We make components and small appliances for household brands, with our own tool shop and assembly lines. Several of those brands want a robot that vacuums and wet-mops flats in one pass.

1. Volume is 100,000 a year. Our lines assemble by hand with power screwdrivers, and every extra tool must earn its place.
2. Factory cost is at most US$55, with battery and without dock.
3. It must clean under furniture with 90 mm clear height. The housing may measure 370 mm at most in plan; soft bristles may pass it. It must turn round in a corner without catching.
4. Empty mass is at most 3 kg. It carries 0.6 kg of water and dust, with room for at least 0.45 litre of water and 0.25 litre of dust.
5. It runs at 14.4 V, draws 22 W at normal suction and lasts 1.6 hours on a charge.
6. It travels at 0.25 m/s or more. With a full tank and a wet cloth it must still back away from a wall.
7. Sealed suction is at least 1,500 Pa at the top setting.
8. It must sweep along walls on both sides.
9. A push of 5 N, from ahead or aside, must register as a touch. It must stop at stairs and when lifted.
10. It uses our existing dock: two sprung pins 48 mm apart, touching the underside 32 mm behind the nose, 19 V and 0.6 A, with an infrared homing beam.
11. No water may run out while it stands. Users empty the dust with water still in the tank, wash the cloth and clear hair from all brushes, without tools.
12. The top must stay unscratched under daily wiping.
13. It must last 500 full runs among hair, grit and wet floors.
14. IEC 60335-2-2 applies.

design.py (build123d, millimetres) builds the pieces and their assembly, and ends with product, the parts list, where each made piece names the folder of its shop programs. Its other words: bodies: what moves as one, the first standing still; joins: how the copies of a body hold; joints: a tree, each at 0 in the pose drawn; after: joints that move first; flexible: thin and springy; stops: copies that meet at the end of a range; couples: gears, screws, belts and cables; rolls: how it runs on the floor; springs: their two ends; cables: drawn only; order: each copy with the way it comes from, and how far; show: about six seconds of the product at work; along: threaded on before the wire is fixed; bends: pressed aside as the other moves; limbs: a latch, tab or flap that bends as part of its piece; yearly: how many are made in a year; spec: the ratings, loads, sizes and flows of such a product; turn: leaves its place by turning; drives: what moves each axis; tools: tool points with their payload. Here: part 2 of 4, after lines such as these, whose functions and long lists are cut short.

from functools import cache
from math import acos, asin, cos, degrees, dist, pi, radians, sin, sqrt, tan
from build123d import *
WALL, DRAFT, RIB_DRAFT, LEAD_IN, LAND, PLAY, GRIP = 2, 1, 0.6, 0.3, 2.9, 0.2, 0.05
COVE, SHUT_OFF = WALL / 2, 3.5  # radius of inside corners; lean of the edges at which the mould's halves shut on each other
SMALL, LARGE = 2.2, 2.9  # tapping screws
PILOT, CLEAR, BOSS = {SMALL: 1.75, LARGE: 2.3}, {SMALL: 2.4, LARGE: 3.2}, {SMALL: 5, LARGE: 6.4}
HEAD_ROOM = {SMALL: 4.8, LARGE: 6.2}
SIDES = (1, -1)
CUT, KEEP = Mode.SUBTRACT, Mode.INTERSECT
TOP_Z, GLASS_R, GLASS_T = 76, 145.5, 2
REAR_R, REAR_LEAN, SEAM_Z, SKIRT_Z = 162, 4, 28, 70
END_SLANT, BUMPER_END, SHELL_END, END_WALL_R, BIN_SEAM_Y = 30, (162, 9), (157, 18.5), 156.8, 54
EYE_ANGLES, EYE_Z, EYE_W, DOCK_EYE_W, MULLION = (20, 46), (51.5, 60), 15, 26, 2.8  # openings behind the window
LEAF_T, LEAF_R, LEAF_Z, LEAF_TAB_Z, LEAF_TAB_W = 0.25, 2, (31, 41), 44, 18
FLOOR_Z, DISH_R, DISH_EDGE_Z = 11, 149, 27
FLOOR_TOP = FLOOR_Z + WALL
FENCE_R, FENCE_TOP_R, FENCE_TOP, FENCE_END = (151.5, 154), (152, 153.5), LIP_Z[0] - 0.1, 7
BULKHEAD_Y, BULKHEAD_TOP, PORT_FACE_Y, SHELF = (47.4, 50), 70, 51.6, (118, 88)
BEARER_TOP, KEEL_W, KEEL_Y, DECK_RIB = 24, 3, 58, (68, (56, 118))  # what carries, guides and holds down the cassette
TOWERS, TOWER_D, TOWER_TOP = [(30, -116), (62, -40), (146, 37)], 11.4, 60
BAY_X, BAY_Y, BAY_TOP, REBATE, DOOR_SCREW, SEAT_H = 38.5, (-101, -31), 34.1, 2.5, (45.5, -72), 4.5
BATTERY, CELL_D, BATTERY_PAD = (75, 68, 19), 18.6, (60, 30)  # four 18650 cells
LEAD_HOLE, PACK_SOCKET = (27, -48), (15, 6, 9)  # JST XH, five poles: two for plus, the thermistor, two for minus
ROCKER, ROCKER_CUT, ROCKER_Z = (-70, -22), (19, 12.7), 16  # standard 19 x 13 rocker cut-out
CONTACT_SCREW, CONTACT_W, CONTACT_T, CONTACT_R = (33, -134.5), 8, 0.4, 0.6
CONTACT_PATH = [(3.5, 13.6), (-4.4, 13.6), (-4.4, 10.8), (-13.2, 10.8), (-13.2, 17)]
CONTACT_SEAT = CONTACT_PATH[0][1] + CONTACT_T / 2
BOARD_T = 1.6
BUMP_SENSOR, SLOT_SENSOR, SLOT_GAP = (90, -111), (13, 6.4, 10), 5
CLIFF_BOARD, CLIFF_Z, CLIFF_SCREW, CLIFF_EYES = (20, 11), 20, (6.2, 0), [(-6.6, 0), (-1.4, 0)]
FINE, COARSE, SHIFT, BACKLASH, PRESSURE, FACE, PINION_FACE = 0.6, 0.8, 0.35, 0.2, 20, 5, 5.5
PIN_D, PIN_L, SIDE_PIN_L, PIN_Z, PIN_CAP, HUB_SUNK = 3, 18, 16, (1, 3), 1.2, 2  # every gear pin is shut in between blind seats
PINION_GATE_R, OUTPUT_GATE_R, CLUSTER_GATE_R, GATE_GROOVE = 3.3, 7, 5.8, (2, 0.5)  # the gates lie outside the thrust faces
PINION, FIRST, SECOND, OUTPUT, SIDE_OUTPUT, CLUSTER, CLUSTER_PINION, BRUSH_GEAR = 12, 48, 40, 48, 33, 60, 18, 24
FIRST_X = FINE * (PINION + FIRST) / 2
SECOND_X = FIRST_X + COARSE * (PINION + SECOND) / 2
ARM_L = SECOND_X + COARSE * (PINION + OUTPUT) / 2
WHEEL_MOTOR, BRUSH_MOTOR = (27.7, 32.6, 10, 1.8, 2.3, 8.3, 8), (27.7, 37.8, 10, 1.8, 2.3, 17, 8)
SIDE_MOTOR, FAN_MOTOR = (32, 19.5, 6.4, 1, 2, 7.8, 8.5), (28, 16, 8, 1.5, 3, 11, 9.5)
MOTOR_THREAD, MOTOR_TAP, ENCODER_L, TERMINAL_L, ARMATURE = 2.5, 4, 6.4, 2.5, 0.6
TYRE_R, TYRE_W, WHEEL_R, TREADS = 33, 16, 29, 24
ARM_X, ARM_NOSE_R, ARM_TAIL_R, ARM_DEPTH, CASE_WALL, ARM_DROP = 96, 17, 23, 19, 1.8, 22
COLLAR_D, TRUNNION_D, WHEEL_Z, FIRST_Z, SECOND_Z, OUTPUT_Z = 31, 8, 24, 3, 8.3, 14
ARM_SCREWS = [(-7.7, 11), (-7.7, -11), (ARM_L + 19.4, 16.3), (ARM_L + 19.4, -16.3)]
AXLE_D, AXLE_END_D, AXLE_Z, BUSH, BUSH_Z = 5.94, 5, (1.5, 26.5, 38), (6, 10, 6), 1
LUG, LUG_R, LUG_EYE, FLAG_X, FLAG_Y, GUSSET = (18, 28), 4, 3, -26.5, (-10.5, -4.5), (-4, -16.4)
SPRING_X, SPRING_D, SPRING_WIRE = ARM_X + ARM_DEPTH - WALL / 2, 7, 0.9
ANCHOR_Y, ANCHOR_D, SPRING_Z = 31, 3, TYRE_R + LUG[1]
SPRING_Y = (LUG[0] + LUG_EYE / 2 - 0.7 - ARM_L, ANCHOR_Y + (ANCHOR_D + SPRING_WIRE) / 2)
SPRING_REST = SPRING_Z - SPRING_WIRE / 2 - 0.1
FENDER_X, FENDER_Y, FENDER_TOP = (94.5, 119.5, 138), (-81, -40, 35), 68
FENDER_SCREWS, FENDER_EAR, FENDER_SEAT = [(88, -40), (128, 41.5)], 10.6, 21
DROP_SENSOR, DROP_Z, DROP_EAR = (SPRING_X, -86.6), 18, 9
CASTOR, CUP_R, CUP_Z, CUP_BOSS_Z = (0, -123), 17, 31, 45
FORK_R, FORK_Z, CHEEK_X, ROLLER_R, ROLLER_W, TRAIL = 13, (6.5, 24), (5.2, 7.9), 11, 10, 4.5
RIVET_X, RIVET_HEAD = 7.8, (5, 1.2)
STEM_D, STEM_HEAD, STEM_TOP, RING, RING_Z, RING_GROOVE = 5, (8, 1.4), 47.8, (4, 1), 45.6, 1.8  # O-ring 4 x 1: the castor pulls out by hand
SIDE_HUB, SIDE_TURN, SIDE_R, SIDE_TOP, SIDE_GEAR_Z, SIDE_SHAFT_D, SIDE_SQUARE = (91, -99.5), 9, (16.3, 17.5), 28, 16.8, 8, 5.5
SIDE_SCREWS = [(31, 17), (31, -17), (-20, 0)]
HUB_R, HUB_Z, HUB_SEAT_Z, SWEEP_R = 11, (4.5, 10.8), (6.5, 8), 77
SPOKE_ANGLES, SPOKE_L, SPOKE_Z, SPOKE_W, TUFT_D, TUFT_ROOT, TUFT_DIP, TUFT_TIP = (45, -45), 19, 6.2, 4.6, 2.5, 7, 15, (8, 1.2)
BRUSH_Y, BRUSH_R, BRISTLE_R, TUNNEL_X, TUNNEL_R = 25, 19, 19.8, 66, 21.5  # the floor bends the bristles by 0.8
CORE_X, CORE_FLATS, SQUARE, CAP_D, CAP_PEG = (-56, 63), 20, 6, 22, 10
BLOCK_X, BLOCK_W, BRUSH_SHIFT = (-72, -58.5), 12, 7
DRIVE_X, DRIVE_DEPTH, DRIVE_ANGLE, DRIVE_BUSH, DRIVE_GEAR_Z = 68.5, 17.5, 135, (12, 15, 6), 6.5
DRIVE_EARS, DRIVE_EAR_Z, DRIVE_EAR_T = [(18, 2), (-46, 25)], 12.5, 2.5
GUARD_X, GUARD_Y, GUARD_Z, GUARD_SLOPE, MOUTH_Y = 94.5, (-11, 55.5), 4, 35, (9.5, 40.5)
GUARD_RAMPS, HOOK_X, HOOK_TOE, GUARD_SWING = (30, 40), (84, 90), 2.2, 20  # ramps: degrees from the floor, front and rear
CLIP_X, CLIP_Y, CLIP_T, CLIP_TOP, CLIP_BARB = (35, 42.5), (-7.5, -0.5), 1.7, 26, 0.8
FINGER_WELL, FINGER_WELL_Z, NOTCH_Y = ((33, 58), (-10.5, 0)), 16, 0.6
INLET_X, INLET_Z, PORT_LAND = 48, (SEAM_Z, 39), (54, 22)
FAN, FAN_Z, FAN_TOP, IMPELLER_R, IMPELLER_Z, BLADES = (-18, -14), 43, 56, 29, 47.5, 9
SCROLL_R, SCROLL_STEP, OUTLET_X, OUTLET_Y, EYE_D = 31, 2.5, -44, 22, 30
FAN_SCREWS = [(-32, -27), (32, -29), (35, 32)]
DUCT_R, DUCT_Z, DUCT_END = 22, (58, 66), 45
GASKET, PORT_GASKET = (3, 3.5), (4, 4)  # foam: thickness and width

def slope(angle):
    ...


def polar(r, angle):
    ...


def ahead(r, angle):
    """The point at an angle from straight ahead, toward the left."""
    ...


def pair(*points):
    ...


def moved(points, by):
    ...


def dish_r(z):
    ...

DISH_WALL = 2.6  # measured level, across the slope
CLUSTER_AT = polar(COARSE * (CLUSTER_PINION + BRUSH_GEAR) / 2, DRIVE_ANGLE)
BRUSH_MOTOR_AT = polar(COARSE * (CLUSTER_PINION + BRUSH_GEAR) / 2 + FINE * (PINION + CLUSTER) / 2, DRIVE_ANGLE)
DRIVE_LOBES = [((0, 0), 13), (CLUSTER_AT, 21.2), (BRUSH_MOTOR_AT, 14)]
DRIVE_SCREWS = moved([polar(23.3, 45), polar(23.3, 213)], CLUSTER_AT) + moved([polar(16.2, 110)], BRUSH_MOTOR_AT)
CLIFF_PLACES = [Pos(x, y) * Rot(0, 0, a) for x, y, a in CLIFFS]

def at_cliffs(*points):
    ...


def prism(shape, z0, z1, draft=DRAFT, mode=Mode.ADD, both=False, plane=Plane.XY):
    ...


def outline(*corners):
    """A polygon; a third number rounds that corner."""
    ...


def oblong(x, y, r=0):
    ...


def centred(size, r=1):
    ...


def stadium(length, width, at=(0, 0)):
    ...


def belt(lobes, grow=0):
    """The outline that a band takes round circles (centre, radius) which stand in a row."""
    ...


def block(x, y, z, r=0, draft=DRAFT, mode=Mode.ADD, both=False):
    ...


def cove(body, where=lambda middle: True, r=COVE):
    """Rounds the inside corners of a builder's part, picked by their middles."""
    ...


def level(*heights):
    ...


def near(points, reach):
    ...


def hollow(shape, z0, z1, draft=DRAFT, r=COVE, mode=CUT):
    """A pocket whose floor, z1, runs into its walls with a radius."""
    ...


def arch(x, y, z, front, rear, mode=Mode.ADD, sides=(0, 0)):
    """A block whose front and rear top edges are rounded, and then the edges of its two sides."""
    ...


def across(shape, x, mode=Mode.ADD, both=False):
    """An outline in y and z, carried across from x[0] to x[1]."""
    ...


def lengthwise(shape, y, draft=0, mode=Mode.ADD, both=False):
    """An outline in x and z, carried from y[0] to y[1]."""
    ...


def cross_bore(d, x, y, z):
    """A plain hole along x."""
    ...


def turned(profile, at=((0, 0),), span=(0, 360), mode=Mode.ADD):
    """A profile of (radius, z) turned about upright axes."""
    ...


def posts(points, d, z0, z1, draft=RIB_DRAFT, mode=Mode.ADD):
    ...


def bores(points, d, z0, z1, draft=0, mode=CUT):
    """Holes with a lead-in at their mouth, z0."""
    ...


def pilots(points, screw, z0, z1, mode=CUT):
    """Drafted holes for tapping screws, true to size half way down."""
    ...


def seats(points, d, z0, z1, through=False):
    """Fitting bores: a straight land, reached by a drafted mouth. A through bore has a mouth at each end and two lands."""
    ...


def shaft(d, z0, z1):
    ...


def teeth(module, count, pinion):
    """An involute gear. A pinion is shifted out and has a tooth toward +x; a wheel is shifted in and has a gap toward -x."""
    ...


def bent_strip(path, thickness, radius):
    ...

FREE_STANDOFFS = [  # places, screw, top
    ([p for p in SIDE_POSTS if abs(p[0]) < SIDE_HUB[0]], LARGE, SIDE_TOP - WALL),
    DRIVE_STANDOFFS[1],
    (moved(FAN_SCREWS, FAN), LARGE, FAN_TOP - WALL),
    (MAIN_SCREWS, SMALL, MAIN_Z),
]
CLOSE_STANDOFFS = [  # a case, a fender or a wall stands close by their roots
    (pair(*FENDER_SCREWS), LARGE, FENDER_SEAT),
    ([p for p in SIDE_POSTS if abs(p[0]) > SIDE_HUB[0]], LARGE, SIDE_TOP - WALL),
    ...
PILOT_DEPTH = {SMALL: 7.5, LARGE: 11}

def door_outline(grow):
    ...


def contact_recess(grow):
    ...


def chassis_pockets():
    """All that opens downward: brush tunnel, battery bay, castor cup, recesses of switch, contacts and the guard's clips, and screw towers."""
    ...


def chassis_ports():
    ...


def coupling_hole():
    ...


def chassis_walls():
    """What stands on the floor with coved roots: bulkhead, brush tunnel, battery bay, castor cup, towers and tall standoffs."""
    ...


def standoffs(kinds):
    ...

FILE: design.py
@cache
def make_chassis():
    floor = [(0, FLOOR_TOP), (0, FLOOR_Z), (DISH_R, FLOOR_Z)]
    foot, rim = (dish_r(FLOOR_TOP) - DISH_WALL, FLOOR_TOP), SEAM_Z - PLAY
    dish_z = lambda r: FLOOR_Z + (r - DISH_R) * (DISH_EDGE_Z - FLOOR_Z) / (REAR_R - DISH_R)
    with BuildPart() as part:
        # Dish, with the fence behind the bumper, the bulkhead and the shelf under the cassette
        turned(floor + [(FENCE_R[1], dish_z(FENCE_R[1])), (FENCE_TOP_R[1], FENCE_TOP), (FENCE_TOP_R[0], FENCE_TOP), (FENCE_R[0], dish_z(FENCE_R[0] + DISH_WALL), 2 * COVE), foot], span=(180 - FENCE_END, 360 + FENCE_END))
        block((140, 170), (ahead(FENCE_R[0], 90 + FENCE_END)[1] - 1, 30), (TOP_Z, DISH_EDGE_Z - 7), draft=RIB_DRAFT, mode=CUT, both=True)
        turned(floor + [(REAR_R, DISH_EDGE_Z), (REAR_R, rim), (dish_r(rim) - DISH_WALL, rim), foot], span=(FENCE_END, 180 - FENCE_END))
        add(chassis_walls())
        edge = BIN_SEAM_Y - 0.4
        half = [(170, 170), (170, edge), (SHELF[0], edge), (*SHELF, 2), (KEEL_W + 6, SHELF[1]), (KEEL_W / 2 + LEAD_IN, SHELF[1] - 7), (KEEL_W / 2 + LEAD_IN, KEEL_Y - 1.5)]
        prism(outline(*half, *((-x, *rest) for x, *rest in half[::-1])), 0, SEAM_Z, 0, CUT)
        with BuildPart(mode=CUT):
            for angle in (s * a for s in SIDES for a in EYE_ANGLES):
                prism(oblong((FENCE_R[0] - 3, FENCE_R[1] + 3), (-EYE_W / 2, EYE_W / 2)).rotate(Axis.Z, angle - 90), TOP_Z, EYE_Z[0])
            block((-DOCK_EYE_W / 2, DOCK_EYE_W / 2), (-FENCE_R[1] - 3, 3 - FENCE_R[0]), (TOP_Z, LEAF_Z[1]))
        # Housings
        base = FLOOR_TOP - 0.5
        posts(pair(DOOR_SCREW), BOSS[LARGE], base, 25)
        posts(pair(*FENDER_SCREWS), FENDER_EAR + 2 * PLAY, FLOOR_TOP, FENDER_SEAT, mode=CUT)
        block((ROCKER[0] - 14, ROCKER[0] + 14), (ROCKER[1] - 11, ROCKER[1] + 11), (base, ROCKER_Z + 1.5), 4)
        prism(contact_recess(1.6), base, CONTACT_SEAT + WALL, both=True)
        posts(pair(CONTACT_SCREW), BOSS[SMALL] + 0.2, CONTACT_SEAT, CONTACT_SEAT + PILOT_DEPTH[SMALL] + 1)
        posts(pair(TOWERS[2]), TOWER_D, base, TOWER_TOP)
        cove(part, lambda middle: near(pair(TOWERS[2]), 6)(middle) or near(pair(DOOR_SCREW, CONTACT_SCREW), 3.3)(middle))
        with BuildPart():
            standoffs(CLOSE_STANDOFFS)
            between = (CLIFF_EYES[0][0] + CLIFF_EYES[1][0]) / 2
            for place in CLIFF_PLACES:
                prism(place * stadium(12.4, 7.2, (between, 0)), base, CLIFF_Z - 3)
                prism(place * oblong((between - 0.48, between + 0.48), (-2.6, 2.6)), CLIFF_Z - 3, CLIFF_Z - 0.1, 0)  # screens the receiver from the emitter
            block((SPRING_X - 1, SPRING_X + 5), (DROP_SENSOR[1] - 0.8, DROP_SENSOR[1] + 0.8), (base, DROP_Z), both=True)
            # Anchors of the wheel arms' springs
            posts(pair((SPRING_X, ANCHOR_Y)), ANCHOR_D + 1.2, base, SPRING_REST)
            posts(pair((SPRING_X, ANCHOR_Y)), ANCHOR_D, SPRING_REST, FENDER_TOP - 1)
        turned([(DISH_R, FLOOR_Z), (REAR_R, DISH_EDGE_Z), (REAR_R, FLOOR_Z)], mode=CUT)
        # The dish bulges under the gear cases of the side brushes
        with BuildPart():
            posts(pair(SIDE_HUB), 2 * (SIDE_R[0] + WALL), dish_z(FENCE_R[1]), FLOOR_Z, DRAFT)
            turned([(DISH_R - 1, FLOOR_Z), (FENCE_R[1], FLOOR_Z), (FENCE_R[1], dish_z(FENCE_R[1] + 1))], mode=KEEP)
        posts(pair(SIDE_HUB), 2 * SIDE_R[0] + LEAD_IN, dish_z(FENCE_R[1]) + 1, FLOOR_TOP, DRAFT, CUT)
        # Openings
        add(chassis_pockets(), mode=CUT)
        add([chassis_ports(), coupling_hole()], mode=CUT)
        floor_cut, cove_cut = (FLOOR_Z - 1, FLOOR_TOP), (FLOOR_Z - 1, FLOOR_TOP + 2 * COVE)
        inner, middle, outer, nose, front, rear = ARM_X - 0.15, FENDER_X[1] - 1, FENDER_X[2] - 0.5, -ARM_L - 4, FENDER_Y[1] + 0.5, FENDER_Y[2] - 0.5
        prism(outline((inner, nose), (middle, nose, 2), (middle, front), (outer, front, 2), (outer, rear, 2), (middle, rear), (middle, ANCHOR_Y - 4), (inner, ANCHOR_Y - 4)), *cove_cut, 0, CUT, both=True)
        block((DRIVE_X - PLAY, DRIVE_X + DRIVE_DEPTH + WALL + 0.5), (0, BRUSH_Y + 13.5), cove_cut, draft=0, mode=CUT)
        block((HOOK_X[0] - LEAD_IN, HOOK_X[1] + LEAD_IN), (BULKHEAD_Y[1] + LEAD_IN, GUARD_Y[1] + PLAY), cove_cut, draft=0, mode=CUT, both=True)
        y0, y1 = FINGER_WELL[1]
        block((CLIP_X[0] - LEAD_IN, CLIP_X[1] + 0.1), (y0 + LEAD_IN, y1 - LEAD_IN), (FINGER_WELL_Z - COVE, FINGER_WELL_Z + WALL), draft=0, mode=CUT, both=True)
        x, y = moved([(CONTACT_PATH[-1][0], 0)], CONTACT_SCREW)[0]
        block((x - 0.8, x + 0.8), (y - CONTACT_W / 2 - PLAY, y + CONTACT_W / 2 + PLAY), floor_cut, draft=0, mode=CUT, both=True)
        block((ROCKER[0] - ROCKER_CUT[0] / 2, ROCKER[0] + ROCKER_CUT[0] / 2), (ROCKER[1] - ROCKER_CUT[1] / 2, ROCKER[1] + ROCKER_CUT[1] / 2), (ROCKER_Z, ROCKER_Z + WALL), draft=0, mode=CUT)
        prism(Pos(LEAD_HOLE) * centred((PACK_SOCKET[0] + 3, PACK_SOCKET[1] + 3)), BAY_TOP, BAY_TOP + WALL, 0, CUT)
        bores(pair(SIDE_HUB), SIDE_SHAFT_D + 2 * WALL + 2 * PLAY, FLOOR_TOP, FLOOR_Z)
        posts(at_cliffs(*CLIFF_EYES), 4.2, CLIFF_Z, FLOOR_Z, mode=CUT)
        seats([CASTOR], STEM_D + PLAY, CUP_Z, CUP_BOSS_Z, through=True)
        # Screw holes; tall standoffs are cored out from below
        posts(pair(*TOWERS), CLEAR[LARGE], TOWER_TOP - WALL, TOWER_TOP, 0, CUT)
        pilots(pair(DOOR_SCREW), LARGE, FLOOR_Z + SEAT_H, 23.5)
        pilots(pair(CONTACT_SCREW), SMALL, CONTACT_SEAT, CONTACT_SEAT + PILOT_DEPTH[SMALL] - 0.5)
        with BuildPart(mode=CUT):
            for points, screw, top in FREE_STANDOFFS + CLOSE_STANDOFFS:
                bottom = max(top - PILOT_DEPTH[screw], FLOOR_Z + 1.4)
                pilots(points, screw, top, bottom, Mode.ADD)
                if bottom > FLOOR_Z + 6:
                    posts(points, BOSS[screw] - 2.4 + 2 * (bottom - FLOOR_Z) * slope(RIB_DRAFT), FLOOR_Z, bottom - 1.5)
    return part.part


def make_battery_door():
    with BuildPart() as part:
        prism(door_outline(REBATE - PLAY), FLOOR_Z, FLOOR_TOP, 0)
        posts(pair(DOOR_SCREW), 9, FLOOR_TOP, FLOOR_Z + SEAT_H)
        posts(pair(DOOR_SCREW), HEAD_ROOM[LARGE], FLOOR_Z, FLOOR_Z + SEAT_H - WALL, mode=CUT)
        bores(pair(DOOR_SCREW), CLEAR[LARGE], FLOOR_Z + SEAT_H - WALL, FLOOR_Z + SEAT_H)
    return part.part


def make_battery():
    width, length, height = BATTERY
    with BuildPart() as part:
        with BuildSketch(Plane.XZ):
            with Locations((0, height / 2)):
                with GridLocations((width - height) / 3, 0, 4, 1):
                    Circle(height / 2)
                Rectangle(width - height, CELL_D - 3)
        extrude(amount=length / 2, both=True)
        with Locations((LEAD_HOLE[0], LEAD_HOLE[1] - sum(BAY_Y) / 2)):
            prism(centred(PACK_SOCKET), height / 2, height + PACK_SOCKET[2], 0)
    return part.part


def make_battery_pad():
    with BuildPart() as part:
        prism(centred(BATTERY_PAD, 3), 0, GASKET[0], 0)
    return part.part


def make_contact():
    with BuildPart() as part:
        lengthwise(bent_strip(CONTACT_PATH, CONTACT_T, CONTACT_R), (CONTACT_W / 2, -CONTACT_W / 2))
        posts([(0, 0)], CLEAR[SMALL], CONTACT_PATH[0][1] - 1, CONTACT_PATH[0][1] + 1, 0, CUT)
    return part.part


def make_rocker():
    x, y = ROCKER_CUT[0] / 2, ROCKER_CUT[1] / 2
    with BuildPart() as part:
        block((-x, x), (-y, y), (0, -11), draft=0)
        block((-10.5, 10.5), (-7.5, 7.5), (0, 2), 1, 0)
        lengthwise(outline((-8.3, 2), (8.3, 2), (8.3, 5), (0, 3.2), (-8.3, 3)), (5, -5))
        lengthwise(outline((x - 0.5, -1.5), (x + 0.4, -1.5), (x - 0.5, -7)), (2.5, -2.5), both=True)
        block((3.1, 3.9), (-2.4, 2.4), (-11, -17), draft=0, both=True)
    return part.part


# Gears and motors


def gate_groove(points, r, z, way):
    """In the face that a gear runs against: room for the stub of the gear's gate."""
    half, floor = GATE_GROOVE[0] / 2, z + way * GATE_GROOVE[1]
    turned([(r - half, z), (r + half, z), (r + half - 0.1, floor), (r - half + 0.1, floor)], points, mode=CUT)


def spur_wheel(module, count, width, hub_d):
    """Toothed rim, web and hub; the web lies at the top."""
    rim = module * (count / 2 - 1.25 - SHIFT) - 1.6
    prism(teeth(module, count, False), 0, width, 0)
    turned([(hub_d / 2 - 0.1, 0), (rim + 0.1, 0), (rim, width - WALL), (hub_d / 2, width - WALL)], mode=CUT)


def cluster_gear(module, count, pinion_count, sunk=0):
    """A sunk hub leaves room for a longer seat of the pin."""
    with BuildPart() as part:
        spur_wheel(module, count, FACE, PIN_D + 2 * WALL)
        prism(teeth(COARSE, pinion_count, True), FACE, FACE + PINION_FACE, 0)
        if sunk:
            posts([(0, 0)], PIN_D + 3 * WALL, 0, sunk, mode=CUT)
        bores([(0, 0)], PIN_D + 0.15, sunk, FACE + PINION_FACE)
        if pinion_count > PINION:
            turned([(3, FACE + PINION_FACE), (5, FACE + PINION_FACE), (4.9, FACE), (3.1, FACE)], mode=CUT)
    return part.part


def make_first_gear():
    return cluster_gear(FINE, FIRST, PINION, HUB_SUNK)


def make_second_gear():
    return cluster_gear(COARSE, SECOND, PINION)


def make_brush_cluster():
    return cluster_gear(FINE, CLUSTER, CLUSTER_PINION)


def motor_pinion(motor):
    with BuildPart() as part:
        prism(teeth(FINE, PINION, True), 0, PINION_FACE, 0)
        bores([(0, 0)], motor[4] - GRIP, 0, PINION_FACE)
    return part.part


def make_pinion():
    return motor_pinion(WHEEL_MOTOR)


def make_side_pinion():
    return motor_pinion(SIDE_MOTOR)


def motor_holes(motor):
    return [(0, s * motor[6]) for s in SIDES]


def terminals(motor):
    return [(motor[0] / 2 - 6, s * 3.5, -motor[1] - TERMINAL_L) for s in SIDES]


def motor_can(motor, encoder=False):
    d, length, pilot_d, pilot_h, shaft_d = motor[:5]
    with BuildPart() as part:
        turned([(0, pilot_h), (pilot_d / 2, pilot_h), (pilot_d / 2, 0), (d / 2, 0, 0.8), (d / 2, -length, 0.5), (0, -length)])
        if encoder:
            posts([(0, 0)], 18, -length, -length - 1, 0)
            posts([(0, 0)], d - 2, -length - 1, -length - 1 - BOARD_T, 0)
        else:
            posts([(0, 0)], 8, -length, -length - 1.5, 0)
            with Locations(*terminals(motor)):
                Box(0.5, 2, TERMINAL_L, align=(Align.CENTER, Align.CENTER, Align.MIN))
        posts([(0, 0)], ARMATURE * d + 1, -MOTOR_TAP - PLAY, 1.5 - length, 0, CUT)
        posts([(0, 0)], shaft_d + 0.1, pilot_h, -length - (4 if encoder else 0), 0, CUT)
        posts(motor_holes(motor), MOTOR_THREAD, 0, -MOTOR_TAP, 0, CUT)
    return part.part


def motor_rotor(motor, encoder=False):
    tail = -motor[1] - (ENCODER_L if encoder else -0.2)
    with BuildPart() as part:
        shaft(motor[4], tail, motor[5])
        posts([(0, 0)], ARMATURE * motor[0], -MOTOR_TAP - 0.5, 2 - motor[1], 0)
        if encoder:
            posts([(0, 0)], 12, tail, tail + 3, 0)
    return part.part


def motor_seat(motor, at, z0, z1, turn=0):
    """The pilot bore and the two screw holes of a motor that comes from z0."""
    bores([at], motor[2] + 0.1, z0, z1)
    posts(moved([polar(motor[6], turn + s * 90) for s in SIDES], at), MOTOR_THREAD + 0.3, z0, z1, 0, CUT)


def sleeve(bore, outside, length):
    with BuildPart() as part:
        Cylinder(outside / 2, length, align=(Align.CENTER, Align.CENTER, Align.MIN))
        Hole(bore / 2)
    return part.part


def make_bush(size=BUSH):
    with BuildPart() as part:
        add(sleeve(*size))
        chamfer(part.edges().filter_by(GeomType.CIRCLE), PLAY)
    return part.part


# Wheel modules

ARM_LOBES = [((0, 0), ARM_NOSE_R), ((ARM_L, 0), ARM_TAIL_R)]
GEAR_PINS = [(FIRST_X, 0), (SECOND_X, 0)]


@cache
def make_left_arm():
    axle, rim = [(ARM_L, 0)], ARM_DEPTH
    with BuildPart() as part:
        prism(belt(ARM_LOBES), rim, 0)
        posts(ARM_SCREWS[2:], BOSS[SMALL] + 1, rim, 0, DRAFT)
        # The flag for the drop sensor is also the arm's lower stop
        prism(outline((FLAG_X, FLAG_Y[0], 1), (FLAG_X + 4.5, FLAG_Y[0]), GUSSET, (GUSSET[0], FLAG_Y[1]), (FLAG_X, FLAG_Y[1], 1)), rim - WALL, rim, 0)
        hollow(belt(ARM_LOBES, -CASE_WALL), rim, WALL)
        posts(ARM_SCREWS[:2], BOSS[SMALL] + 0.5, WALL, rim)
        pilots(ARM_SCREWS, SMALL, rim, WALL + 2)
        # The collar round the motor is the inner pivot
        posts([(0, 0)], COLLAR_D, 0, -6)
        posts([(0, 0)], WHEEL_MOTOR[0] + 0.5, -6, 0, mode=CUT)
        cove(part, lambda middle: level(0)(middle) and middle.length < COLLAR_D / 2 - 1, CASE_WALL / 2)
        motor_seat(WHEEL_MOTOR, (0, 0), 0, WALL)
        # Seats of pins and bush
        posts(GEAR_PINS[:1], PIN_D + 2 * WALL, WALL, FIRST_Z + HUB_SUNK - PLAY)
        posts(GEAR_PINS[1:], PIN_D + 2 * WALL, WALL, SECOND_Z - PLAY)
        seats(GEAR_PINS[:1], PIN_D - GRIP, FIRST_Z + HUB_SUNK - PLAY, PIN_Z[0])
        seats(GEAR_PINS[1:], PIN_D - GRIP, SECOND_Z - PLAY, PIN_Z[1])
        posts(axle, BUSH[1] + 2 * CASE_WALL, WALL, BUSH_Z + BUSH[2])
        seats(axle, BUSH[1] - GRIP, BUSH_Z + BUSH[2], BUSH_Z)
        cove(part, lambda middle: level(WALL)(middle) and middle.X > 0, CASE_WALL / 2)
        # Eye for the spring
        prism(outline((LUG[0] - 7, ARM_NOSE_R), (LUG[0] + 6, ARM_NOSE_R + 1.5), (LUG[0] + LUG_R, LUG[1] - LUG_R), (LUG[0] + LUG_R, LUG[1] + LUG_R, 2), (LUG[0] - LUG_R, LUG[1] + LUG_R, 3)), rim - WALL, rim, 0)
        posts([LUG], LUG_EYE, rim - WALL, rim, 0, CUT)
    return part.part


def make_right_arm():
    with BuildPart() as part:
        add(mirror(make_left_arm(), Plane.XZ, mode=Mode.PRIVATE))
    return part.part


def make_arm_cover():
    axle, pivot, top = [(ARM_L, 0)], [(0, 0)], ARM_DEPTH + WALL
    with BuildPart() as part:
        prism(belt(ARM_LOBES), ARM_DEPTH, top, 0)
        posts(ARM_SCREWS[2:], BOSS[SMALL] + 1, ARM_DEPTH, top, 0)
        posts(ARM_SCREWS, CLEAR[SMALL], ARM_DEPTH, top, 0, CUT)
        posts(pivot, TRUNNION_D + 3, top, FENDER_X[1] - 0.7 - ARM_X)
        posts(pivot, TRUNNION_D, top, top + 5.5)
        posts(pivot, TRUNNION_D - 3.4, ARM_DEPTH, top + 4, mode=CUT)
        posts(axle, BUSH[1] + 2 * CASE_WALL, top, ARM_DEPTH + BUSH[2] + 1)
        seats(axle, BUSH[1] - GRIP, ARM_DEPTH, ARM_DEPTH + BUSH[2])
        posts(axle, BUSH[0] + 1.2, ARM_DEPTH, top + BUSH[2], mode=CUT)
        thrust = FIRST_Z + FACE + PINION_FACE + PLAY
        posts(GEAR_PINS[:1], PIN_D + 3.4, ARM_DEPTH, thrust)
        first, second = (z + PIN_L + LEAD_IN for z in PIN_Z)
        bores(GEAR_PINS[:1], PIN_D + 0.15, thrust, first, RIB_DRAFT)
        posts(GEAR_PINS[1:], PIN_D + 2 * WALL, top, second + PIN_CAP)
        bores(GEAR_PINS[1:], PIN_D + 0.05, ARM_DEPTH, second)
        gate_groove(GEAR_PINS[:1], PINION_GATE_R, thrust, 1)
        gate_groove(GEAR_PINS[1:], PINION_GATE_R, ARM_DEPTH, 1)
        gate_groove(axle, OUTPUT_GATE_R, ARM_DEPTH, 1)
    return part.part


OUTPUT_FACE, OUTPUT_HUB = ARM_DEPTH - PLAY - OUTPUT_Z, BUSH_Z + BUSH[2] + PLAY - OUTPUT_Z


def make_output_gear():
    with BuildPart() as part:
        spur_wheel(COARSE, OUTPUT, OUTPUT_FACE, AXLE_D + 5)
        posts([(0, 0)], AXLE_D + 4.8, 0, OUTPUT_HUB)
        seats([(0, 0)], AXLE_D - GRIP, OUTPUT_HUB, OUTPUT_FACE, through=True)
    return part.part


def axle_profile():
    start, step, end = AXLE_Z
    r, tip = AXLE_D / 2, AXLE_END_D / 2
    return [(0, start), (r - LEAD_IN, start), (r, start + LEAD_IN), (r, step - 1), (tip, step), (tip, end - LEAD_IN), (tip - LEAD_IN, end), (0, end)]


def make_axle():
    with BuildPart() as part:
        turned(axle_profile())
    return part.part


WHEEL_HUB = AXLE_Z[1] - WHEEL_Z, TYRE_W - 1.5


@cache
def make_wheel():
    hub_z, web = WHEEL_HUB
    with BuildPart() as part:
        posts([(0, 0)], 2 * WHEEL_R, TYRE_W, 0)
        posts([(0, 0)], 2 * (WHEEL_R - WALL), 0, web - WALL, mode=CUT)
        posts([(0, 0)], 2 * (WHEEL_R - WALL), TYRE_W, web, mode=CUT)
        posts([(0, 0)], AXLE_END_D + 5, web - WALL, hub_z)
        cove(part)
        with PolarLocations(0, 6):
            block((AXLE_END_D / 2 + 1, WHEEL_R - 1), (-0.7, 0.7), (web - WALL, hub_z + 2))
        seats([(0, 0)], AXLE_END_D - GRIP, hub_z, web, through=True)
    return part.part


def make_tyre():
    middle, edge = TYRE_W / 2, TYRE_R - 0.4
    with BuildPart() as part:
        turned([(WHEEL_R - TYRE_W * slope(RIB_DRAFT), 0), (edge, 0, 1), (TYRE_R, middle), (edge, TYRE_W, 1), (WHEEL_R, TYRE_W)])
        for z, start in (((0, middle - 1), 0), ((TYRE_W, middle + 1), 180 / TREADS)):
            with PolarLocations(0, TREADS, start):
                block((TYRE_R - 1.8, TYRE_R + 2), (-1.6, 1.6), z, mode=CUT)
    return part.part


def make_arm_spring():
    """The coils, and a hook at each end: one through the arm's eye, one round a post of the chassis."""
    r, length = (SPRING_D - SPRING_WIRE) / 2, SPRING_Y[1] - SPRING_Y[0]
    with BuildPart() as part:
        with BuildSketch(Plane.XY.offset(r)), Locations((r, 0)):
            Circle(SPRING_WIRE / 2)
        revolve(axis=Axis((0, 0, r), (0, 1, 0)), revolution_arc=245)
        mirror(about=Plane.XY.offset(length / 2))
        turned([(1.2, 2 * r - 0.4), (SPRING_D / 2, 2 * r - 0.4), (SPRING_D / 2, length - 2 * r + 0.4), (1.2, length - 2 * r + 0.4)])
        posts([(0, 0)], SPRING_D - 2 * SPRING_WIRE, 2 * r + 0.4, length - 2 * r - 0.4, 0, CUT)
        posts([(0, 0)], SPRING_D + 1, 0, length, 0, KEEP)
    return part.part


def bearing_notch(d, x):
    r, flare = d / 2 + 0.1, (TYRE_R - FLOOR_Z) * slope(SHUT_OFF)
    with BuildSketch() as notch, Locations((-ARM_L, TYRE_R)):
        Circle(r)
        add(outline((-r, 0), (r, 0), (r + flare, FLOOR_Z - TYRE_R), (-r - flare, FLOOR_Z - TYRE_R)))
    across(notch.sketch, x)


@cache
def fender_room():
    under, (inner, middle, outer), (nose, front, rear) = FLOOR_TOP, FENDER_X, FENDER_Y
    ends = nose - 4, nose + 4
    flag_stop = lambda y: TYRE_R + (FLAG_Y[1] - (y + ARM_L) * sin(radians(ARM_DROP))) / cos(radians(ARM_DROP))
    with BuildPart() as part:
        arch((inner, middle), (nose, rear), (under, FENDER_TOP), 20, 2, sides=(COVE, COVE))
        arch((middle - 4, outer), (front, rear - 0.1), (under, FENDER_TOP - 0.1), 30, 30, sides=(0, COVE))
        with BuildPart():
            bearing_notch(COLLAR_D, (inner - WALL - 3, inner + 1.5))
            bearing_notch(TRUNNION_D, (middle - 1.5, middle + WALL + 3))
            block((inner - WALL - 2, middle + WALL + 2), (nose - 5, front), (under, FENDER_TOP), draft=SHUT_OFF, mode=KEEP)
        with BuildPart():  # the flag lies flat against the slanted roof of its slot when the wheel has dropped
            block((SPRING_X - 3.3, SPRING_X + 3.3), (nose - WALL - 1.8, nose + 3), (under, TYRE_R + 10), draft=SHUT_OFF)
            across(outline(*((y, under) for y in ends[::-1]), *((y, flag_stop(y)) for y in ends)), (inner, middle), KEEP)
        block((SPRING_X - 4.1, SPRING_X + 4.1), (rear - 5, rear + WALL + 2.5), (under, SPRING_REST + 0.5), draft=SHUT_OFF)
        posts(FENDER_SCREWS, BOSS[LARGE] + 0.6, under, FENDER_SEAT)
    return part.part


@cache
def make_left_fender():
    (inner, middle, outer), (nose, front, rear) = FENDER_X, FENDER_Y
    with BuildPart() as part:
        block((inner - WALL - 1, middle + WALL), (nose - 10, rear + 10), (FLOOR_TOP, FENDER_TOP + 10))
        arch((middle - 4, outer + WALL), (front - WALL, rear + WALL - 0.1), (FLOOR_TOP, FENDER_TOP + WALL - 0.1), 32, 32, sides=(0, COVE + WALL))
        cove(part)
        arch((inner - WALL, outer + 10), (nose - WALL, rear + WALL), (FLOOR_TOP, FENDER_TOP + WALL), 22, 4, KEEP, sides=(COVE + WALL, 0))
        posts(FENDER_SCREWS, FENDER_EAR, FLOOR_TOP, FENDER_SEAT + WALL)
        add(fender_room(), mode=CUT)
        bores(FENDER_SCREWS, CLEAR[LARGE], FENDER_SEAT, FENDER_SEAT + WALL)
        # The arm bears on this rib when the robot stands
        block((inner, SPRING_X - SPRING_D), (-1, 1), (FENDER_TOP + 0.5, TYRE_R + ARM_TAIL_R - 0.1))
        # A socket steadies the spring's post and shuts its hook in
        socket = SPRING_Z + SPRING_WIRE + 1
        posts([(SPRING_X, ANCHOR_Y)], ANCHOR_D + 3.6, FENDER_TOP + 0.5, socket)
        bores([(SPRING_X, ANCHOR_Y)], ANCHOR_D + 0.05, socket, FENDER_TOP - 0.5, RIB_DRAFT)
    return part.part


def make_right_fender():
    with BuildPart() as part:
        add(mirror(make_left_fender(), Plane.YZ, mode=Mode.PRIVATE))
    return part.part


def slot_sensor(ear=0):
    x, y, z = SLOT_SENSOR[0] / 2, SLOT_SENSOR[1] / 2, SLOT_SENSOR[2]
    with BuildPart() as part:
        block((-x, x), (-y, y), (0, z), draft=0)
        block((-SLOT_GAP / 2, SLOT_GAP / 2), (-y, y), (3, z), draft=0, mode=CUT)
        if ear:
            prism(stadium(ear + HEAD_ROOM[SMALL], HEAD_ROOM[SMALL], (-ear / 2, 0)), 0, WALL, 0)
            posts([(-ear, 0)], CLEAR[SMALL], 0, WALL, 0, CUT)
    return part.part


# Castor


def fork_pin_hole():
    with BuildPart() as part:
        with Locations((0, TRAIL, ROLLER_R)):
            Cylinder((PIN_D - GRIP) / 2, 2 * FORK_R + 2, rotation=(0, 90, 0))
    return part.part


def make_castor_fork():
    low, roof = FORK_Z
    with BuildPart() as part:
        block(CHEEK_X, (-FORK_R, FORK_R), (roof, low - 1), draft=RIB_DRAFT, both=True)
        across(belt([((TRAIL, ROLLER_R), ROLLER_R - low), ((TRAIL / 3, roof + 1), 8.4)]), (-FORK_R, FORK_R), KEEP)
        turned([(0, roof), (FORK_R, roof), (FORK_R - 0.1, roof + 3, 1), (0, roof + 3)])
        posts([(0, 0)], STEM_D + 2 * WALL + 0.6, roof + 3, CUP_Z)
        seats([(0, 0)], STEM_D - GRIP, roof, CUP_Z, through=True)
        add(fork_pin_hole(), mode=CUT)
    return part.part


def rivet_profile(half=RIVET_X):
    r, head, top = PIN_D / 2, RIVET_HEAD[0] / 2, half + RIVET_HEAD[1]
    return [(0, -half), (r - LEAD_IN, -half), (r, LEAD_IN - half), (r, half), (head, half), (head, top - LEAD_IN), (head - LEAD_IN, top), (0, top)]


def make_castor_pin():
    with BuildPart() as part:
        turned(rivet_profile())
    return part.part


def make_castor_roller():
    half, hub = ROLLER_W / 2, PIN_D / 2 + 1.7
    with BuildPart() as part:
        with BuildSketch(Plane.XZ):
            with BuildLine():
                ThreePointArc((ROLLER_R - 1, -half), (ROLLER_R, 0), (ROLLER_R - 1, half))
                Polyline((ROLLER_R - 1, half), (0, half), (0, -half), (ROLLER_R - 1, -half))
            make_face()
        revolve(axis=Axis.Z)
        for s in SIDES:
            turned([(hub - 0.1, s * half), (ROLLER_R - 2.5, s * half), (ROLLER_R - 2.6, s), (hub, s)], mode=CUT)
        bores([(0, 0)], PIN_D + PLAY, half, -half)
    return part.part


def stem_profile():
    r, head, low = STEM_D / 2, STEM_HEAD[0] / 2, FORK_Z[1] - STEM_HEAD[1]
    return [(0, low), (head - LEAD_IN, low), (head, low + LEAD_IN), (head, FORK_Z[1]), (r, FORK_Z[1]), (r, STEM_TOP - LEAD_IN), (r - LEAD_IN, STEM_TOP), (0, STEM_TOP)]


def make_castor_stem():
    with BuildPart() as part:
        turned(stem_profile())
        low, high = (RING_Z + s * RING_GROOVE / 2 for s in (-1, 1))
        turned([(RING[0] / 2, low), (STEM_D, low), (STEM_D, high), (RING[0] / 2, high)], mode=CUT)
    return part.part


# Side brushes

SIDE_LOBES = [((0, 0), SIDE_R[0]), ((FIRST_X, 0), SIDE_R[1])]


def ears(points, roots, z0, z1, d=8):
    """Flat screw ears, each reaching out from its root."""
    for point, root in zip(points, roots):
        prism(belt([(root, d / 2 + 0.5), (point, d / 2)]), z0, z1, 0)
    posts(points, CLEAR[LARGE], z0, z1, 0, CUT)


SIDE_ROOTS = [(FIRST_X + 7, 9), (FIRST_X + 7, -9), (-12, 0)]


def make_side_case():
    hub, pin, floor = [(0, 0)], [(FIRST_X, 0)], FLOOR_TOP + WALL
    with BuildPart() as part:
        prism(belt(SIDE_LOBES), SIDE_TOP, FLOOR_TOP)
        ears(SIDE_SCREWS, SIDE_ROOTS, SIDE_TOP - WALL, SIDE_TOP)
        prism(belt(SIDE_LOBES, -CASE_WALL), SIDE_TOP, floor, mode=CUT)
        posts(hub, SIDE_SHAFT_D + 2 * WALL, FLOOR_TOP, FLOOR_Z)
        posts(hub, SIDE_SHAFT_D + 2 * WALL, floor, SIDE_GEAR_Z - 0.1)
        bores(hub, SIDE_SHAFT_D + PLAY, SIDE_GEAR_Z - 0.1, FLOOR_Z)
        posts(pin, PIN_D + 2 * WALL, floor, SIDE_GEAR_Z - 0.1)
        seats(pin, PIN_D - GRIP, SIDE_GEAR_Z - 0.1, FLOOR_TOP)
        gate_groove(pin, PINION_GATE_R, SIDE_GEAR_Z - 0.1, -1)
    return part.part


def make_side_cover():
    pin, top, thrust = [(FIRST_X, 0)], SIDE_TOP + WALL, SIDE_GEAR_Z + PINION_FACE + FACE - HUB_SUNK + LEAD_IN
    with BuildPart() as part:
        prism(belt(SIDE_LOBES), SIDE_TOP, top, 0)
        ears(SIDE_SCREWS, SIDE_ROOTS, SIDE_TOP, top)
        motor_seat(SIDE_MOTOR, (0, 0), top, SIDE_TOP)
        posts(pin, PIN_D + 2 * WALL, SIDE_TOP, thrust)
        seats(pin, PIN_D + 0.05, thrust, FLOOR_TOP + SIDE_PIN_L + PLAY)
    return part.part


def make_side_gear():
    square, shoulder = (-SIDE_SQUARE / 2, SIDE_SQUARE / 2), HUB_Z[1] - SIDE_GEAR_Z
    with BuildPart() as part:
        spur_wheel(COARSE, SIDE_OUTPUT, FACE, SIDE_SHAFT_D + 3)
        posts([(0, 0)], SIDE_SHAFT_D, 0, shoulder)
        block(square, square, (shoulder, HUB_SEAT_Z[1] - SIDE_GEAR_Z), 0.8)
        pilots([(0, 0)], SMALL, HUB_SEAT_Z[1] - SIDE_GEAR_Z, -3)
        posts([(0, 0)], SIDE_SHAFT_D - 2, FACE, -1.5, mode=CUT)
    return part.part


TUFT_MOUTH = Plane((SPOKE_L, 0, SPOKE_Z), (0, 1, 0), (cos(radians(TUFT_DIP)), 0, -sin(radians(TUFT_DIP))))

def hub_blank():
    """As moulded: a dished hub with two spokes in a V, which lets hair slide off."""
    low, high = HUB_Z
    square, lean = (-SIDE_SQUARE / 2 - 0.1, SIDE_SQUARE / 2 + 0.1), slope(TUFT_DIP)
    chin = TUFT_MOUTH.from_local_coords((0, -SPOKE_W / 2))
    with BuildPart() as spoke:
        block((HUB_R - 4, SPOKE_L + 3), (-SPOKE_W / 2, SPOKE_W / 2), (high, 0))
        lengthwise(outline((0, high), (SPOKE_L + (high - SPOKE_Z) * lean, high), (chin.X, chin.Z, 0.8), (0, chin.Z + chin.X * lean)), (SPOKE_W, -SPOKE_W), mode=KEEP)
    with BuildPart() as part:
        turned([(0, low), (5, low), (HUB_R - 0.1, low + 3, 1), (HUB_R, high), (0, high)])
        add([spoke.part.rotate(Axis.Z, angle) for angle in SPOKE_ANGLES])
        turned([(5, high), (HUB_R - 1.8, high), (HUB_R - 1.9, low + 4), (5.1, low + 2)], mode=CUT)
        block(square, square, (high, HUB_SEAT_Z[1]), 0.6, RIB_DRAFT, CUT)
        posts([(0, 0)], HEAD_ROOM[SMALL], low, HUB_SEAT_Z[0], mode=CUT)
        posts([(0, 0)], CLEAR[SMALL], *HUB_SEAT_Z, 0, CUT)
    return part.part


def make_side_hub():
    r = TUFT_D / 2
    with BuildPart() as hole:
        turned([(0, 1), (r, 1), (r, -TUFT_ROOT), (0, -TUFT_ROOT - r / slope(59))])
    with BuildPart() as part:
        add(hub_blank())
        add([(TUFT_MOUTH * hole.part).rotate(Axis.Z, angle) for angle in SPOKE_ANGLES], mode=CUT)
    return part.part


def make_tuft():
    """Drawn as the floor bends it: it lies flat over its last third. Free, it is straight, and its tip hangs 10 below the floor."""
    r, (wide, high) = TUFT_D / 2 + GRIP, TUFT_TIP
    with BuildPart() as part:
        for along in (-TUFT_ROOT, 0.5):
            with BuildSketch(TUFT_MOUTH.offset(along)):
                Ellipse(r, r)
        for t in (0.2, 0.4, 0.65, 1):
            with BuildSketch(Plane.YZ.offset(SPOKE_L + t * (SWEEP_R - SPOKE_L))), Locations((0, high / 2 + (SPOKE_Z - high / 2) * (1 - t) ** 3)):
                Ellipse(r + t * (wide / 2 - r), r + t * (high / 2 - r))
        loft(ruled=True)
    return part.part


# Main brush


def drive_outline(grow=0):
    """Round the brush gear, the cluster and the motor."""
    return belt(DRIVE_LOBES, grow)


def make_brush_case():
    brush, pin, rim = [(0, 0)], [CLUSTER_AT], DRIVE_DEPTH
    with BuildPart() as part:
        prism(drive_outline(), rim, 0)
        posts(DRIVE_SCREWS, BOSS[SMALL] + 1, rim, 0, DRAFT)
        for u, v in DRIVE_EARS:
            x = (u - 6.5, u + 3.8) if u > 0 else (u - 4.5, u + 6)
            block(x, (v, v + DRIVE_EAR_T), (rim, DRIVE_EAR_Z - 3.5), draft=0.55)
            lengthwise(outline((u - CLEAR[LARGE] / 2 - 0.1, 7), (u + CLEAR[LARGE] / 2 + 0.1, 7), (u + CLEAR[LARGE] / 2, DRIVE_EAR_Z + 1.6, 1.4), (u - CLEAR[LARGE] / 2, DRIVE_EAR_Z + 1.6, 1.4)), (v + 3, v - 1), mode=CUT)
        prism(drive_outline(-CASE_WALL), rim, WALL, mode=CUT)
        pilots(DRIVE_SCREWS, SMALL, rim, WALL + 1)
        motor_seat(BRUSH_MOTOR, BRUSH_MOTOR_AT, 0, WALL, DRIVE_ANGLE)
        posts(brush, DRIVE_BUSH[1] + 2 * CASE_WALL, WALL, DRIVE_BUSH[2])
        bores(brush, DRIVE_BUSH[1] - GRIP, DRIVE_BUSH[2], 0)
        posts(pin, PIN_D + 2 * WALL, WALL, DRIVE_GEAR_Z - PLAY)
        seats(pin, PIN_D - GRIP, DRIVE_GEAR_Z - PLAY, PIN_Z[0])
    return part.part


BRUSH_GEAR_FACE = 4


def make_brush_cover():
    top, thrust = DRIVE_DEPTH + WALL, DRIVE_GEAR_Z + PINION_FACE + FACE + PLAY
    with BuildPart() as part:
        prism(drive_outline(), DRIVE_DEPTH, top, 0)
        posts(DRIVE_SCREWS, BOSS[SMALL] + 1, DRIVE_DEPTH, top, 0)
        posts(DRIVE_SCREWS, CLEAR[SMALL], DRIVE_DEPTH, top, 0, CUT)
        posts([CLUSTER_AT], PIN_D + 2 * WALL, DRIVE_DEPTH, thrust)
        end = PIN_Z[0] + PIN_L + LEAD_IN
        posts([CLUSTER_AT], PIN_D + 2 * WALL, top, end + PIN_CAP)
        bores([CLUSTER_AT], PIN_D + 0.05, thrust, end)
        posts([polar(6.2, DRIVE_ANGLE + 180)], 2.8, DRIVE_DEPTH, DRIVE_GEAR_Z + BRUSH_GEAR_FACE + PLAY)
    return part.part


def make_brush_gear():
    socket = (-SQUARE / 2 - 0.08, SQUARE / 2 + 0.08)
    with BuildPart() as part:
        prism(teeth(COARSE, BRUSH_GEAR, False), 0, BRUSH_GEAR_FACE, 0)
        posts([(0, 0)], DRIVE_BUSH[0] - 0.1, 0, LEAD_IN - DRIVE_GEAR_Z)
        block(socket, socket, (LEAD_IN - DRIVE_GEAR_Z, BRUSH_GEAR_FACE - 1.5), 0.5, RIB_DRAFT, CUT)
    return part.part


SLOT_FOOT, SLOT_NECK, SLOT_R = 4.6, 2, (6, 8.4)  # the T-slots of the roller's core


def core_section():
    """An octagon with four T-slots, and its square bore."""
    flat, foot, neck = CORE_FLATS / 2, SLOT_FOOT / 2, SLOT_NECK / 2
    half = [(SLOT_R[0], foot), (SLOT_R[1], foot), (SLOT_R[1], neck), (flat, neck), (flat, flat * slope(22.5))]
    quarter = [(x, -y) for x, y in half[::-1]] + half
    corners = [tuple(Vector(p).rotate(Axis.Z, 90 * k))[:2] for k in range(4) for p in quarter]
    return corners, [polar(SQUARE / sqrt(2), 45 + 90 * k) for k in range(4)]


def blade_section(reach, tip):
    foot, neck = SLOT_FOOT / 2 - 0.1, SLOT_NECK / 2 - 0.1
    half = [(SLOT_R[0] + 0.05, foot), (SLOT_R[1] - 0.05, foot), (SLOT_R[1] - 0.05, neck), (CORE_FLATS / 2 + 0.5, neck), (reach, tip / 2)]
    return half + [(x, -y) for x, y in half[::-1]]


CORE_L = CORE_X[1] - CORE_X[0]


def make_roller_core():
    corners, bore = core_section()
    with BuildPart() as part:
        prism(outline(*corners), 0, CORE_L, 0)
        prism(outline(*bore), 0, CORE_L, 0, CUT)
    return part.part


def roller_strip(size):
    with BuildPart() as part:
        prism(outline(*blade_section(*size)), 0, CORE_L, 0)
    return part.part


BLADE, BRISTLES = (BRUSH_R - 0.05, 1), (BRISTLE_R, 3)  # reach, and width at the tip


def make_roller_blade():
    return roller_strip(BLADE)


def roller_cap():
    """A disc, with a square peg that is pressed into the core."""
    peg = (-SQUARE / 2 - GRIP / 2, SQUARE / 2 + GRIP / 2)
    posts([(0, 0)], CAP_D, 0, WALL)
    block(peg, peg, (0, -CAP_PEG), 0.5, 0.55)


def make_drive_cap():
    square, end = (-SQUARE / 2, SQUARE / 2), DRIVE_X + 5.5 - CORE_X[1]
    with BuildPart() as part:
        roller_cap()
        block(square, square, (WALL, end), 0.6, RIB_DRAFT)
        chamfer(part.edges().group_by(Axis.Z)[-1], 0.5)
        posts([(0, 0)], 3, -CAP_PEG, end - 1.5, mode=CUT)
    return part.part


def make_idle_cap():
    with BuildPart() as part:
        roller_cap()
        seats([(0, 0)], PIN_D - GRIP, WALL, 1.5 - CAP_PEG)
    return part.part


def make_bearing_block():
    side, length = BLOCK_W / 2, BLOCK_X[1] - BLOCK_X[0]
    with BuildPart() as part:
        block((-side, side), (-side, side), (0, length), 1.5, 0.55)
        block((1.4 - side, side - 1.4), (1.4 - side, side - 1.4), (0, length - WALL), 0.8, RIB_DRAFT, CUT)
        posts([(0, 0)], PIN_D + 3.2, length - WALL, LONG_PIN_X[0] - BLOCK_X[0] + PLAY)
        bores([(0, 0)], PIN_D + 0.15, length, 0)
    return part.part


LONG_PIN_X = BLOCK_X[0] + 4, CORE_X[0] + CAP_PEG - 1.5
LONG_PIN_HALF = (LONG_PIN_X[1] - LONG_PIN_X[0]) / 2


def make_long_pin():
    """Its head keeps the bearing block on the roller."""
    with BuildPart() as part:
        turned(rivet_profile(LONG_PIN_HALF))
    return part.part


def guard_body(inset):
    """A tray with a ramp at its front and at its rear."""
    ends = []
    for y, way, angle in zip(GUARD_Y, SIDES, GUARD_RAMPS):
        z, y = GUARD_Z + inset, y + way * inset / sin(radians(angle))
        ramp = lambda height: (y + way * (FLOOR_Z - 1 - height) / slope(angle), height)
        ends.append([ramp(FLOOR_Z), ramp(z)] if inset else [(y, FLOOR_Z), (y, FLOOR_Z - 1), ramp(z)])
    level = inset / cos(radians(GUARD_SLOPE))
    with BuildPart() as body:
        block((level - GUARD_X, GUARD_X - level), (GUARD_Y[0] - 4.5 + level, GUARD_Y[1] + 4.5 - level), (FLOOR_Z, GUARD_Z + inset), 12 - level, GUARD_SLOPE)
        if inset:
            fillet(body.edges().group_by(Axis.Z)[0], COVE)
        across(outline(*ends[0], *ends[1][::-1]), (-GUARD_X - 1, GUARD_X + 1), KEEP)
    return body.part


def rib(y0, y1, floor, top):
    """The section of a low wall whose root is coved on both sides."""
    lean, r = (top - floor) * slope(DRAFT), CASE_WALL / 2
    return outline((y0 - COVE, floor - 0.5), (y0 - COVE, floor), (y0, floor, r), (y0 + lean, top), (y1 - lean, top), (y1, floor, r), (y1 + COVE, floor), (y1 + COVE, floor - 0.5))


def clip_sides():
    """Above the tray the clips narrow toward their bends."""
    with BuildPart() as part:
        block((CLIP_X[0] - 3, CLIP_X[1] + 3), CLIP_Y, (FLOOR_Z, CLIP_TOP + 1), draft=SHUT_OFF, both=True)
    return part.part


def finger_notches():
    with BuildPart() as part:
        block((CLIP_X[0] + 0.5, FINGER_WELL[0][1] + 0.3), (GUARD_Y[0] - 1, NOTCH_Y), (GUARD_Z - 1, FLOOR_Z), draft=SHUT_OFF, both=True)
    return part.part


def clip_gaps():
    """Inside each hairpin clip, and under its barb."""
    inner, outer, roof = CLIP_X[0] + CLIP_T, CLIP_X[1] - CLIP_T, CLIP_TOP - CLIP_T
    with BuildPart() as part:
        gap = outline((inner - 0.2, GUARD_Z - 1), (inner + 0.2, roof, 1.4), (outer - 0.1, roof, 1.4), (outer + 0.2, GUARD_Z - 1))
        under_barb = outline((CLIP_X[1] - 0.2, GUARD_Z - 1), (CLIP_X[1], FINGER_WELL_Z + WALL + 0.1), (FINGER_WELL[0][1], FINGER_WELL_Z + WALL + 0.1), (FINGER_WELL[0][1] + 0.2, GUARD_Z - 1))
        for shape in (gap, under_barb):
            lengthwise(shape, (NOTCH_Y + 1, GUARD_Y[0] - 1), both=True)
        block((-GUARD_X, GUARD_X), (-GUARD_X, NOTCH_Y), (GUARD_Z - 1, CLIP_TOP), draft=SHUT_OFF, mode=KEEP)
    return part.part


@cache
def make_brush_guard():
    """Two hooks at its rear edge and two clips at its front hold it: finger and thumb squeeze the clips, and it swings down."""
    floor, barb, front = GUARD_Z + CASE_WALL, FINGER_WELL_Z + WALL + 0.1, BRUSH_Y - TUNNEL_R
    with BuildPart() as clip:
        inner, outer = CLIP_X
        lengthwise(outline((inner - 0.2, GUARD_Z), (inner + 0.2, CLIP_TOP, 2.6), (outer - 0.1, CLIP_TOP, 2.6), (outer, barb + 3), (outer + CLIP_BARB, barb + 0.5), (outer + CLIP_BARB, GUARD_Z)), (1, GUARD_Y[0]))
        with BuildPart(mode=KEEP):
            block((inner - 1, outer + 2), CLIP_Y, (FLOOR_Z, GUARD_Z), draft=RIB_DRAFT)
            add(clip_sides())
        block((inner - 0.3, inner + CLIP_T + 0.2), (GUARD_Y[0] - 1, front - 1), (GUARD_Z, FLOOR_Z))
        add(clip_gaps(), mode=CUT)
    with BuildPart() as part:
        add(guard_body(0))
        add(guard_body(CASE_WALL), mode=CUT)
        add(finger_notches(), mode=CUT)
        with BuildPart():
            # A wall keeps the suction from the clips' notches
            across(rib(front - CASE_WALL, front, floor, FLOOR_Z), (-GUARD_X, GUARD_X))
            add([clip.part, clip.part.mirror(Plane.YZ)])
            add(guard_body(0) + Pos(0, 0, FLOOR_Z) * Box(2 * GUARD_X, 2 * GUARD_X, CLIP_TOP, align=(Align.CENTER, Align.CENTER, Align.MIN), mode=Mode.PRIVATE), mode=KEEP)
        # A lug in each finger well keeps the guard from sliding off its hooks
        block((CLIP_X[0] - 0.1, CLIP_X[0] + 1.5), (FINGER_WELL[1][0] + 0.25, CLIP_Y[0] - 0.7), (FLOOR_Z - 0.5, FLOOR_Z + 2.5), both=True)
        block((CORE_X[0] - 1, CORE_X[1] + 1), MOUTH_Y, (GUARD_Z, floor), 3, 0, CUT)
        # A scoop follows the bristles from the rear edge of the mouth, and throws the grit up to the inlet
        with BuildPart():
            rear = BULKHEAD_Y[0]
            across(outline((MOUTH_Y[1], floor - 0.5), (rear + 0.4, floor - 0.5), (rear, BRUSH_R), (MOUTH_Y[1], BRUSH_R)), (-TUNNEL_X, TUNNEL_X))
            block((1 - TUNNEL_X, TUNNEL_X - 1), GUARD_Y, (GUARD_Z, BRUSH_R - 2), mode=KEEP)
            add(cross_bore(2 * (TUNNEL_R - 0.5), (-TUNNEL_X, TUNNEL_X), BRUSH_Y, BRUSH_R), mode=CUT)
        cove(part, lambda middle: abs(middle.X) < 1 and middle.Y > MOUTH_Y[1], 0.9)
        # Cradle and end stop of the bearing block
        for y in (BRUSH_Y - 3, BRUSH_Y + 3):
            block((BLOCK_X[0] - 1, BLOCK_X[1] - 2), (y - 0.8, y + 0.8), (floor, BRUSH_R - BLOCK_W / 2))
        block((BLOCK_X[0] - 2, BLOCK_X[0] - 0.1), (BRUSH_Y - 5, BRUSH_Y + 5), (floor, BRUSH_R + 4))
        y, toe = GUARD_Y[1], FLOOR_TOP + 0.1
        with BuildPart() as hook:
            across(outline((y - 1.9, FLOOR_Z - 0.5), (y, FLOOR_Z - 0.5), (y, toe), (y + HOOK_TOE - 0.6, toe), (y + HOOK_TOE, toe + 0.6), (y + HOOK_TOE, toe + 1.8), (y - 1.8, toe + 1.8)), (0, GUARD_X))
            block(HOOK_X, (y - 5, y + 5), (FLOOR_Z - 0.5, toe + 2), mode=KEEP)
        add(hook.part.mirror(Plane.YZ))
    return part.part


SQUEEGEE = [(0, 0), (0.2, -1.2), (2.4, -GUARD_Z + 0.1), (3.4, -GUARD_Z + 0.1), (1.8, -1.2), (6.5, -1.2), (6.5, 0)]


def make_squeegee():
    with BuildPart() as part:
        across(outline(*SQUEEGEE), (-CORE_L / 2, CORE_L / 2))
    return part.part


# Fan


def scroll(grow, end):
    """A spiral of four arcs from the tongue to the outlet."""
    step, r = SCROLL_STEP, SCROLL_R + grow
    low = OUTLET_Y - grow
    with BuildSketch() as sketch:
        with BuildLine():
            start = degrees(acos(-sqrt(r * r - low * low) / r))
            first = CenterArc((0, 0), r, start, 180 - start)
            CenterArc((step, 0), r + step, 180, 90)
            CenterArc((step, step), r + 2 * step, 270, 90)
            last = CenterArc((0, step), r + 3 * step, 0, 90)
            Polyline(last @ 1, (end, (last @ 1).Y), (end, low), first @ 0)
        make_face()
    return sketch.sketch


FAN_ROOTS = [(0.7 * x, 0.7 * y) for x, y in FAN_SCREWS]


def scroll_room():
    with BuildPart() as part:
        hollow(scroll(0, OUTLET_X - 2), FAN_TOP, FAN_Z + WALL, mode=Mode.ADD)
    return part.part


def outlet_end():
    block((OUTLET_X, 60), (-60, 60), (FAN_TOP, FAN_Z), draft=SHUT_OFF, mode=KEEP)


def make_fan_housing():
    with BuildPart() as part:
        prism(scroll(WALL, OUTLET_X - 1), FAN_TOP, FAN_Z)
        fillet(part.edges().group_by(Axis.Z)[0].sort_by(Axis.X)[1:], COVE + WALL)
        outlet_end()
        ears(FAN_SCREWS, FAN_ROOTS, FAN_TOP - WALL, FAN_TOP)
        add(scroll_room(), mode=CUT)
        motor_seat(FAN_MOTOR, (0, 0), FAN_Z, FAN_Z + WALL)
    return part.part


def duct_outline(grow, past=0):
    r, end = DUCT_R + grow, DUCT_END - FAN[1] + past
    with BuildSketch() as sketch:
        with BuildLine():
            CenterArc((0, 0), r, 180, 180)
            Polyline((r, 0), (r, end), (-r, end), (-r, 0))
        make_face()
    return sketch.sketch


def make_fan_cover():
    with BuildPart() as part:
        prism(scroll(WALL, OUTLET_X), FAN_TOP, DUCT_Z[0], 0)
        ears(FAN_SCREWS, FAN_ROOTS, FAN_TOP, DUCT_Z[0])
        prism(duct_outline(WALL), FAN_TOP, DUCT_Z[1], RIB_DRAFT)
        cove(part, level(DUCT_Z[0]))
        hollow(duct_outline(0, 2), DUCT_Z[1], DUCT_Z[0], RIB_DRAFT)
        turned([(0, FAN_TOP), (EYE_D / 2, FAN_TOP), (EYE_D / 2, FAN_TOP + 0.7), (EYE_D / 2 + 1.3, DUCT_Z[0]), (0, DUCT_Z[0])], mode=CUT)
    return part.part


def make_duct_lid():
    top = DUCT_Z[1]
    with BuildPart() as part:
        prism(duct_outline(-0.1, -3), top, top - 1.2, 0)
        prism(duct_outline(-1.3), top, top - 1.2, 0, CUT)
        prism(duct_outline(WALL - 0.1, -0.1), top, top + WALL, 0)
    return part.part


def make_impeller():
    plate, tip = IMPELLER_Z + 1.5, FAN_TOP - 0.5
    with BuildPart() as part:
        with BuildSketch(mode=Mode.PRIVATE) as blade:
            SlotArc(Edge.make_three_point_arc(polar(13, 0), polar(21, -27), polar(IMPELLER_R - 0.8, -52)), 1.4)
        posts([(0, 0)], 2 * (IMPELLER_R + COVE), IMPELLER_Z, plate, 0)
        with PolarLocations(0, BLADES):
            prism(blade.sketch, plate, tip)
        turned([(0, IMPELLER_Z - 1.5), (3.4, IMPELLER_Z - 1.5), (3.5, IMPELLER_Z), (4.5, plate), (3, tip - 1), (0, tip - 1)])
        cove(part, r=0.75)
        posts([(0, 0)], 2 * IMPELLER_R, FAN_Z, FAN_TOP, 0, KEEP)
        bores([(0, 0)], FAN_MOTOR[4] - 0.03, IMPELLER_Z - 1.5, tip - 1)
    return part.part


def gasket(width, height, section=GASKET):
    thick, wide = section
    with BuildPart() as part:
        with BuildSketch():
            RectangleRounded(width + 2 * wide, height + 2 * wide, 2 + wide)
            RectangleRounded(width, height, 2, mode=CUT)
        extrude(amount=thick)
    return part.part


INLET_PORT, OUTLET_PORT = (2 * INLET_X, INLET_Z[1] - INLET_Z[0]), (2 * DUCT_R, DUCT_Z[1] - DUCT_Z[0])


def make_inlet_gasket():
    return gasket(*INLET_PORT, PORT_GASKET)


def make_outlet_gasket():
    return gasket(*OUTLET_PORT, PORT_GASKET)
